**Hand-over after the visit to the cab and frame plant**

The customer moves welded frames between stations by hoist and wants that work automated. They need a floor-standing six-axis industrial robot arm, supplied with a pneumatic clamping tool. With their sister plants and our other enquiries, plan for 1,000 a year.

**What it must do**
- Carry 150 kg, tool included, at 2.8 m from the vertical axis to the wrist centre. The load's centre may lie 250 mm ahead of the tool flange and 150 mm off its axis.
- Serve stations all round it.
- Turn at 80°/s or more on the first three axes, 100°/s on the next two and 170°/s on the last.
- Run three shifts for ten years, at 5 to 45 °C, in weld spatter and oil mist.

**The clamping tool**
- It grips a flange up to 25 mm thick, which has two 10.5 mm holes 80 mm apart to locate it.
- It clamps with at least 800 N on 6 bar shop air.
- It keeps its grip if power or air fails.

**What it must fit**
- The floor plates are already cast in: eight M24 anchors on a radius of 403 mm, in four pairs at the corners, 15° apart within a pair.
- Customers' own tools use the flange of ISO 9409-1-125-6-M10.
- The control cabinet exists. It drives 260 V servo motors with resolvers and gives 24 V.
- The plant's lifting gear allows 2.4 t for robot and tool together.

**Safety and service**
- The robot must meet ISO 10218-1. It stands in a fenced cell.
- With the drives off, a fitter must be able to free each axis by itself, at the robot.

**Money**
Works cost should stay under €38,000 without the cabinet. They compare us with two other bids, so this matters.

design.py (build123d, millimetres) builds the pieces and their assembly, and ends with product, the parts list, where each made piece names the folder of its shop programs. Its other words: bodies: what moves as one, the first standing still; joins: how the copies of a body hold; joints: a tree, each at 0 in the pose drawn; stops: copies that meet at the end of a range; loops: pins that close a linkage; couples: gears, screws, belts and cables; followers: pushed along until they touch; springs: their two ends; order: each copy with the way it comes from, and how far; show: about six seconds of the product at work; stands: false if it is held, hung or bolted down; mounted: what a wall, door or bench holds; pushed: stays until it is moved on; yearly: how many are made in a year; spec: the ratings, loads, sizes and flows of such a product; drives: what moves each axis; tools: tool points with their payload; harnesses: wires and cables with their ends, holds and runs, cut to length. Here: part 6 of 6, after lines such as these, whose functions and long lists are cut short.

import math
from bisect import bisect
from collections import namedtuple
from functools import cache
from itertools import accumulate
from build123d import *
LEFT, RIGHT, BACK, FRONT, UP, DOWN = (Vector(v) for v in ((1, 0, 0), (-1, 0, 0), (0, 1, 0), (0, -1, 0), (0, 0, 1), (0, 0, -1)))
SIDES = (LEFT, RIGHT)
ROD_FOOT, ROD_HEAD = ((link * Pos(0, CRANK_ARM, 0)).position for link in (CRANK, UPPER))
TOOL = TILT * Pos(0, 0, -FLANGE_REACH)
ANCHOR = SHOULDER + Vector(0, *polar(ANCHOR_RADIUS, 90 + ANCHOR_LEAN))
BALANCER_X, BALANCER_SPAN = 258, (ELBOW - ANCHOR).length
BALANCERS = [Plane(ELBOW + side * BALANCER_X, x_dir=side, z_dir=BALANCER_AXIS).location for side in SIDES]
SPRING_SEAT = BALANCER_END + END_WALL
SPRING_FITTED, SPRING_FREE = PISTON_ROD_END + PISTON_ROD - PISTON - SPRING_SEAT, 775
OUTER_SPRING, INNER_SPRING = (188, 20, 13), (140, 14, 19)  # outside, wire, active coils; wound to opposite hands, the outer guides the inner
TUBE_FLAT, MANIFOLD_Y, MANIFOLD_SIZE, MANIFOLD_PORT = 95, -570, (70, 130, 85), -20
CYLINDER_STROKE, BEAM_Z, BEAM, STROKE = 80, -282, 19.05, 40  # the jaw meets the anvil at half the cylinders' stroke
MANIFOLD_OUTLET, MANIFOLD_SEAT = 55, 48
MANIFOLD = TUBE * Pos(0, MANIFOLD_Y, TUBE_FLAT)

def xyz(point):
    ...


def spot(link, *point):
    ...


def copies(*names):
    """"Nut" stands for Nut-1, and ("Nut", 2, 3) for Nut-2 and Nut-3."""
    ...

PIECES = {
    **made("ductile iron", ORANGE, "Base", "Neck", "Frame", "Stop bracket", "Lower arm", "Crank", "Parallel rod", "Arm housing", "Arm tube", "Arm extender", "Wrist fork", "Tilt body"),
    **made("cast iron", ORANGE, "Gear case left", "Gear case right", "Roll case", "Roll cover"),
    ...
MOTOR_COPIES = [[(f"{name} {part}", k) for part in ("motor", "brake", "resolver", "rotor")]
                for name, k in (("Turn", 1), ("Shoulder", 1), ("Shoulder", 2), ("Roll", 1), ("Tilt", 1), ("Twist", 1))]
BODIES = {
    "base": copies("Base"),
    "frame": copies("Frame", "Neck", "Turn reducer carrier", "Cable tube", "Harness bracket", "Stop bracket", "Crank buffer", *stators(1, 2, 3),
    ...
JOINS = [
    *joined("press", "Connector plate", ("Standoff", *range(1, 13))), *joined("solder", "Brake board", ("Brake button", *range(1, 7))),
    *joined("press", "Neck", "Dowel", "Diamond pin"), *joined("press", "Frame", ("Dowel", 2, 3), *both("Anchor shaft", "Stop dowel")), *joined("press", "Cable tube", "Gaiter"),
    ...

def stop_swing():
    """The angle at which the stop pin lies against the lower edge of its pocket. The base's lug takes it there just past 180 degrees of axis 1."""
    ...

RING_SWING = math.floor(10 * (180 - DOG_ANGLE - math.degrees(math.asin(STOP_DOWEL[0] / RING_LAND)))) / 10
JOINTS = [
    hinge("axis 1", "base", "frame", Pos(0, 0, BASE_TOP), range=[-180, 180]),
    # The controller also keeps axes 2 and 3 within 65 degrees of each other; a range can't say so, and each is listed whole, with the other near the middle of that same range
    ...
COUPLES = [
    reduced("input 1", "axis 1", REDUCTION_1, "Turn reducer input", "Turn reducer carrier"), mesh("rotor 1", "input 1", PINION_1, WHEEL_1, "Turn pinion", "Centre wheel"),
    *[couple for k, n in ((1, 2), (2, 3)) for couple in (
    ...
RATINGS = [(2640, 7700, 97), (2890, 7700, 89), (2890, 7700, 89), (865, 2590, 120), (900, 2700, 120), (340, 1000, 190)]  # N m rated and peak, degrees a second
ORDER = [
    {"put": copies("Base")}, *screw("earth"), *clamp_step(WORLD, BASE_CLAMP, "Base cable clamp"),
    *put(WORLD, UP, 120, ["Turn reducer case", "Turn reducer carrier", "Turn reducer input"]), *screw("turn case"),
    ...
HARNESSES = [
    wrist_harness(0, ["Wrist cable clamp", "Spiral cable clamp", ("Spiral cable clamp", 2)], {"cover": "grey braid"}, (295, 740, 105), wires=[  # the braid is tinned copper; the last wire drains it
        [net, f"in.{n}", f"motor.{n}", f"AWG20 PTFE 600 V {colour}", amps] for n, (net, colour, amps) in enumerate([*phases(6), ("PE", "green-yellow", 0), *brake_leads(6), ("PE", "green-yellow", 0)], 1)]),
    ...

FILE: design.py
product = {
    "name": "Six-axis industrial robot, 2.8 m, 150 kg, with clamping tool",
    "yearly": 1000,
    "pieces": PIECES, "bodies": BODIES, "joins": JOINS, "joints": JOINTS, "couples": COUPLES,
    "loops": [{"between": ["parallel rod", "upper arm"], "at": xyz(ROD_HEAD), "axis": xyz(LEFT)},
              *[{"between": [f"piston {k}", "frame"], "at": xyz(ANCHOR + side * BALANCER_X), "axis": xyz(LEFT)} for k, side in enumerate(SIDES, 1)]],
    "followers": [{"joint": "stop pin", "between": copies("Stop pin", "Base"), "pushed": True}, {"joint": "stop ring", "between": copies("Stop dog", ("Stop dowel", 4)), "pushed": True}],
    "stops": [{"joint": "jaw", "at": 0, "between": copies("Cylinder ram", "Cylinder body")}, {"joint": "jaw", "at": STROKE, "between": copies("Moving jaw", "Fixed jaw")},
              *[{"joint": "stop pin", "at": way * stop_swing(), "between": copies("Stop pin", "Stop bracket")} for way in (-1, 1)],
              *[{"joint": "stop ring", "at": way * RING_SWING, "between": copies("Stop dog", ("Stop dowel", 3))} for way in (-1, 1)]],
    "springs": [{"copy": f"{name} spring-{k}", "from": [f"balancer {k}", spot(place, (size[0] - size[1]) / 2, 0, SPRING_SEAT)],
                 "to": [f"piston {k}", spot(place, (size[0] - size[1]) / 2, 0, SPRING_SEAT + SPRING_FITTED)]}
                for k, place in enumerate(BALANCERS, 1) for name, size in (("Outer", OUTER_SPRING), ("Inner", INNER_SPRING))],
    "drives": [*[{"joint": f"axis {k}", "by": copies(motor[0], motor[3]), "rated": rated, "peak": peak, "speed": speed, "brake": True}
                 for k, (motor, (rated, peak, speed)) in enumerate(zip(MOTOR_COPIES, RATINGS), 1)],
               {"joint": "jaw", "by": copies("Cylinder body", "Cylinder ram"), "rated": 900, "peak": 960, "speed": 200}],  # both cylinders together, at 6 bar
    "tools": [{"on": "Tool flange-1", "at": xyz(TOOL.position), "payload_kg": 150}],  # the tool's own 32 kg are part of it
    "harnesses": HARNESSES,
    "order": ORDER,
    "show": [{"move": {"axis 1": -40, "axis 2": 42, "axis 3": 26, "axis 5": -26, "axis 6": 40}, "seconds": 1.2},
             {"move": {"jaw": STROKE}, "seconds": 0.4},
             {"move": {"axis 1": 5, "axis 2": -8, "axis 3": -6, "axis 4": 70, "axis 5": -55, "axis 6": 0}, "seconds": 1.4},
             {"move": {"axis 1": 65, "axis 2": 32, "axis 3": 18, "axis 4": 0, "axis 5": -18, "axis 6": -45}, "seconds": 1.4},
             {"move": {"jaw": 0}, "seconds": 0.4},
             {"move": {f"axis {k}": 0 for k in range(1, 7)}, "seconds": 1.4}],
    "stands": False, "mounted": copies("Base", ("Floor bolt", *range(1, 9))),  # bolted to the floor of a fenced cell, whose gate stops the drives
    "spec": {"grams": 2135000,
             "flows": [{"of": "air", "bar": 6, "in": spot(MANIFOLD, 0, MANIFOLD_PORT, -10), "out": spot(MANIFOLD, 0, -MANIFOLD_SIZE[1] / 2 - 10, MANIFOLD_OUTLET), "bore": 5}]},
}
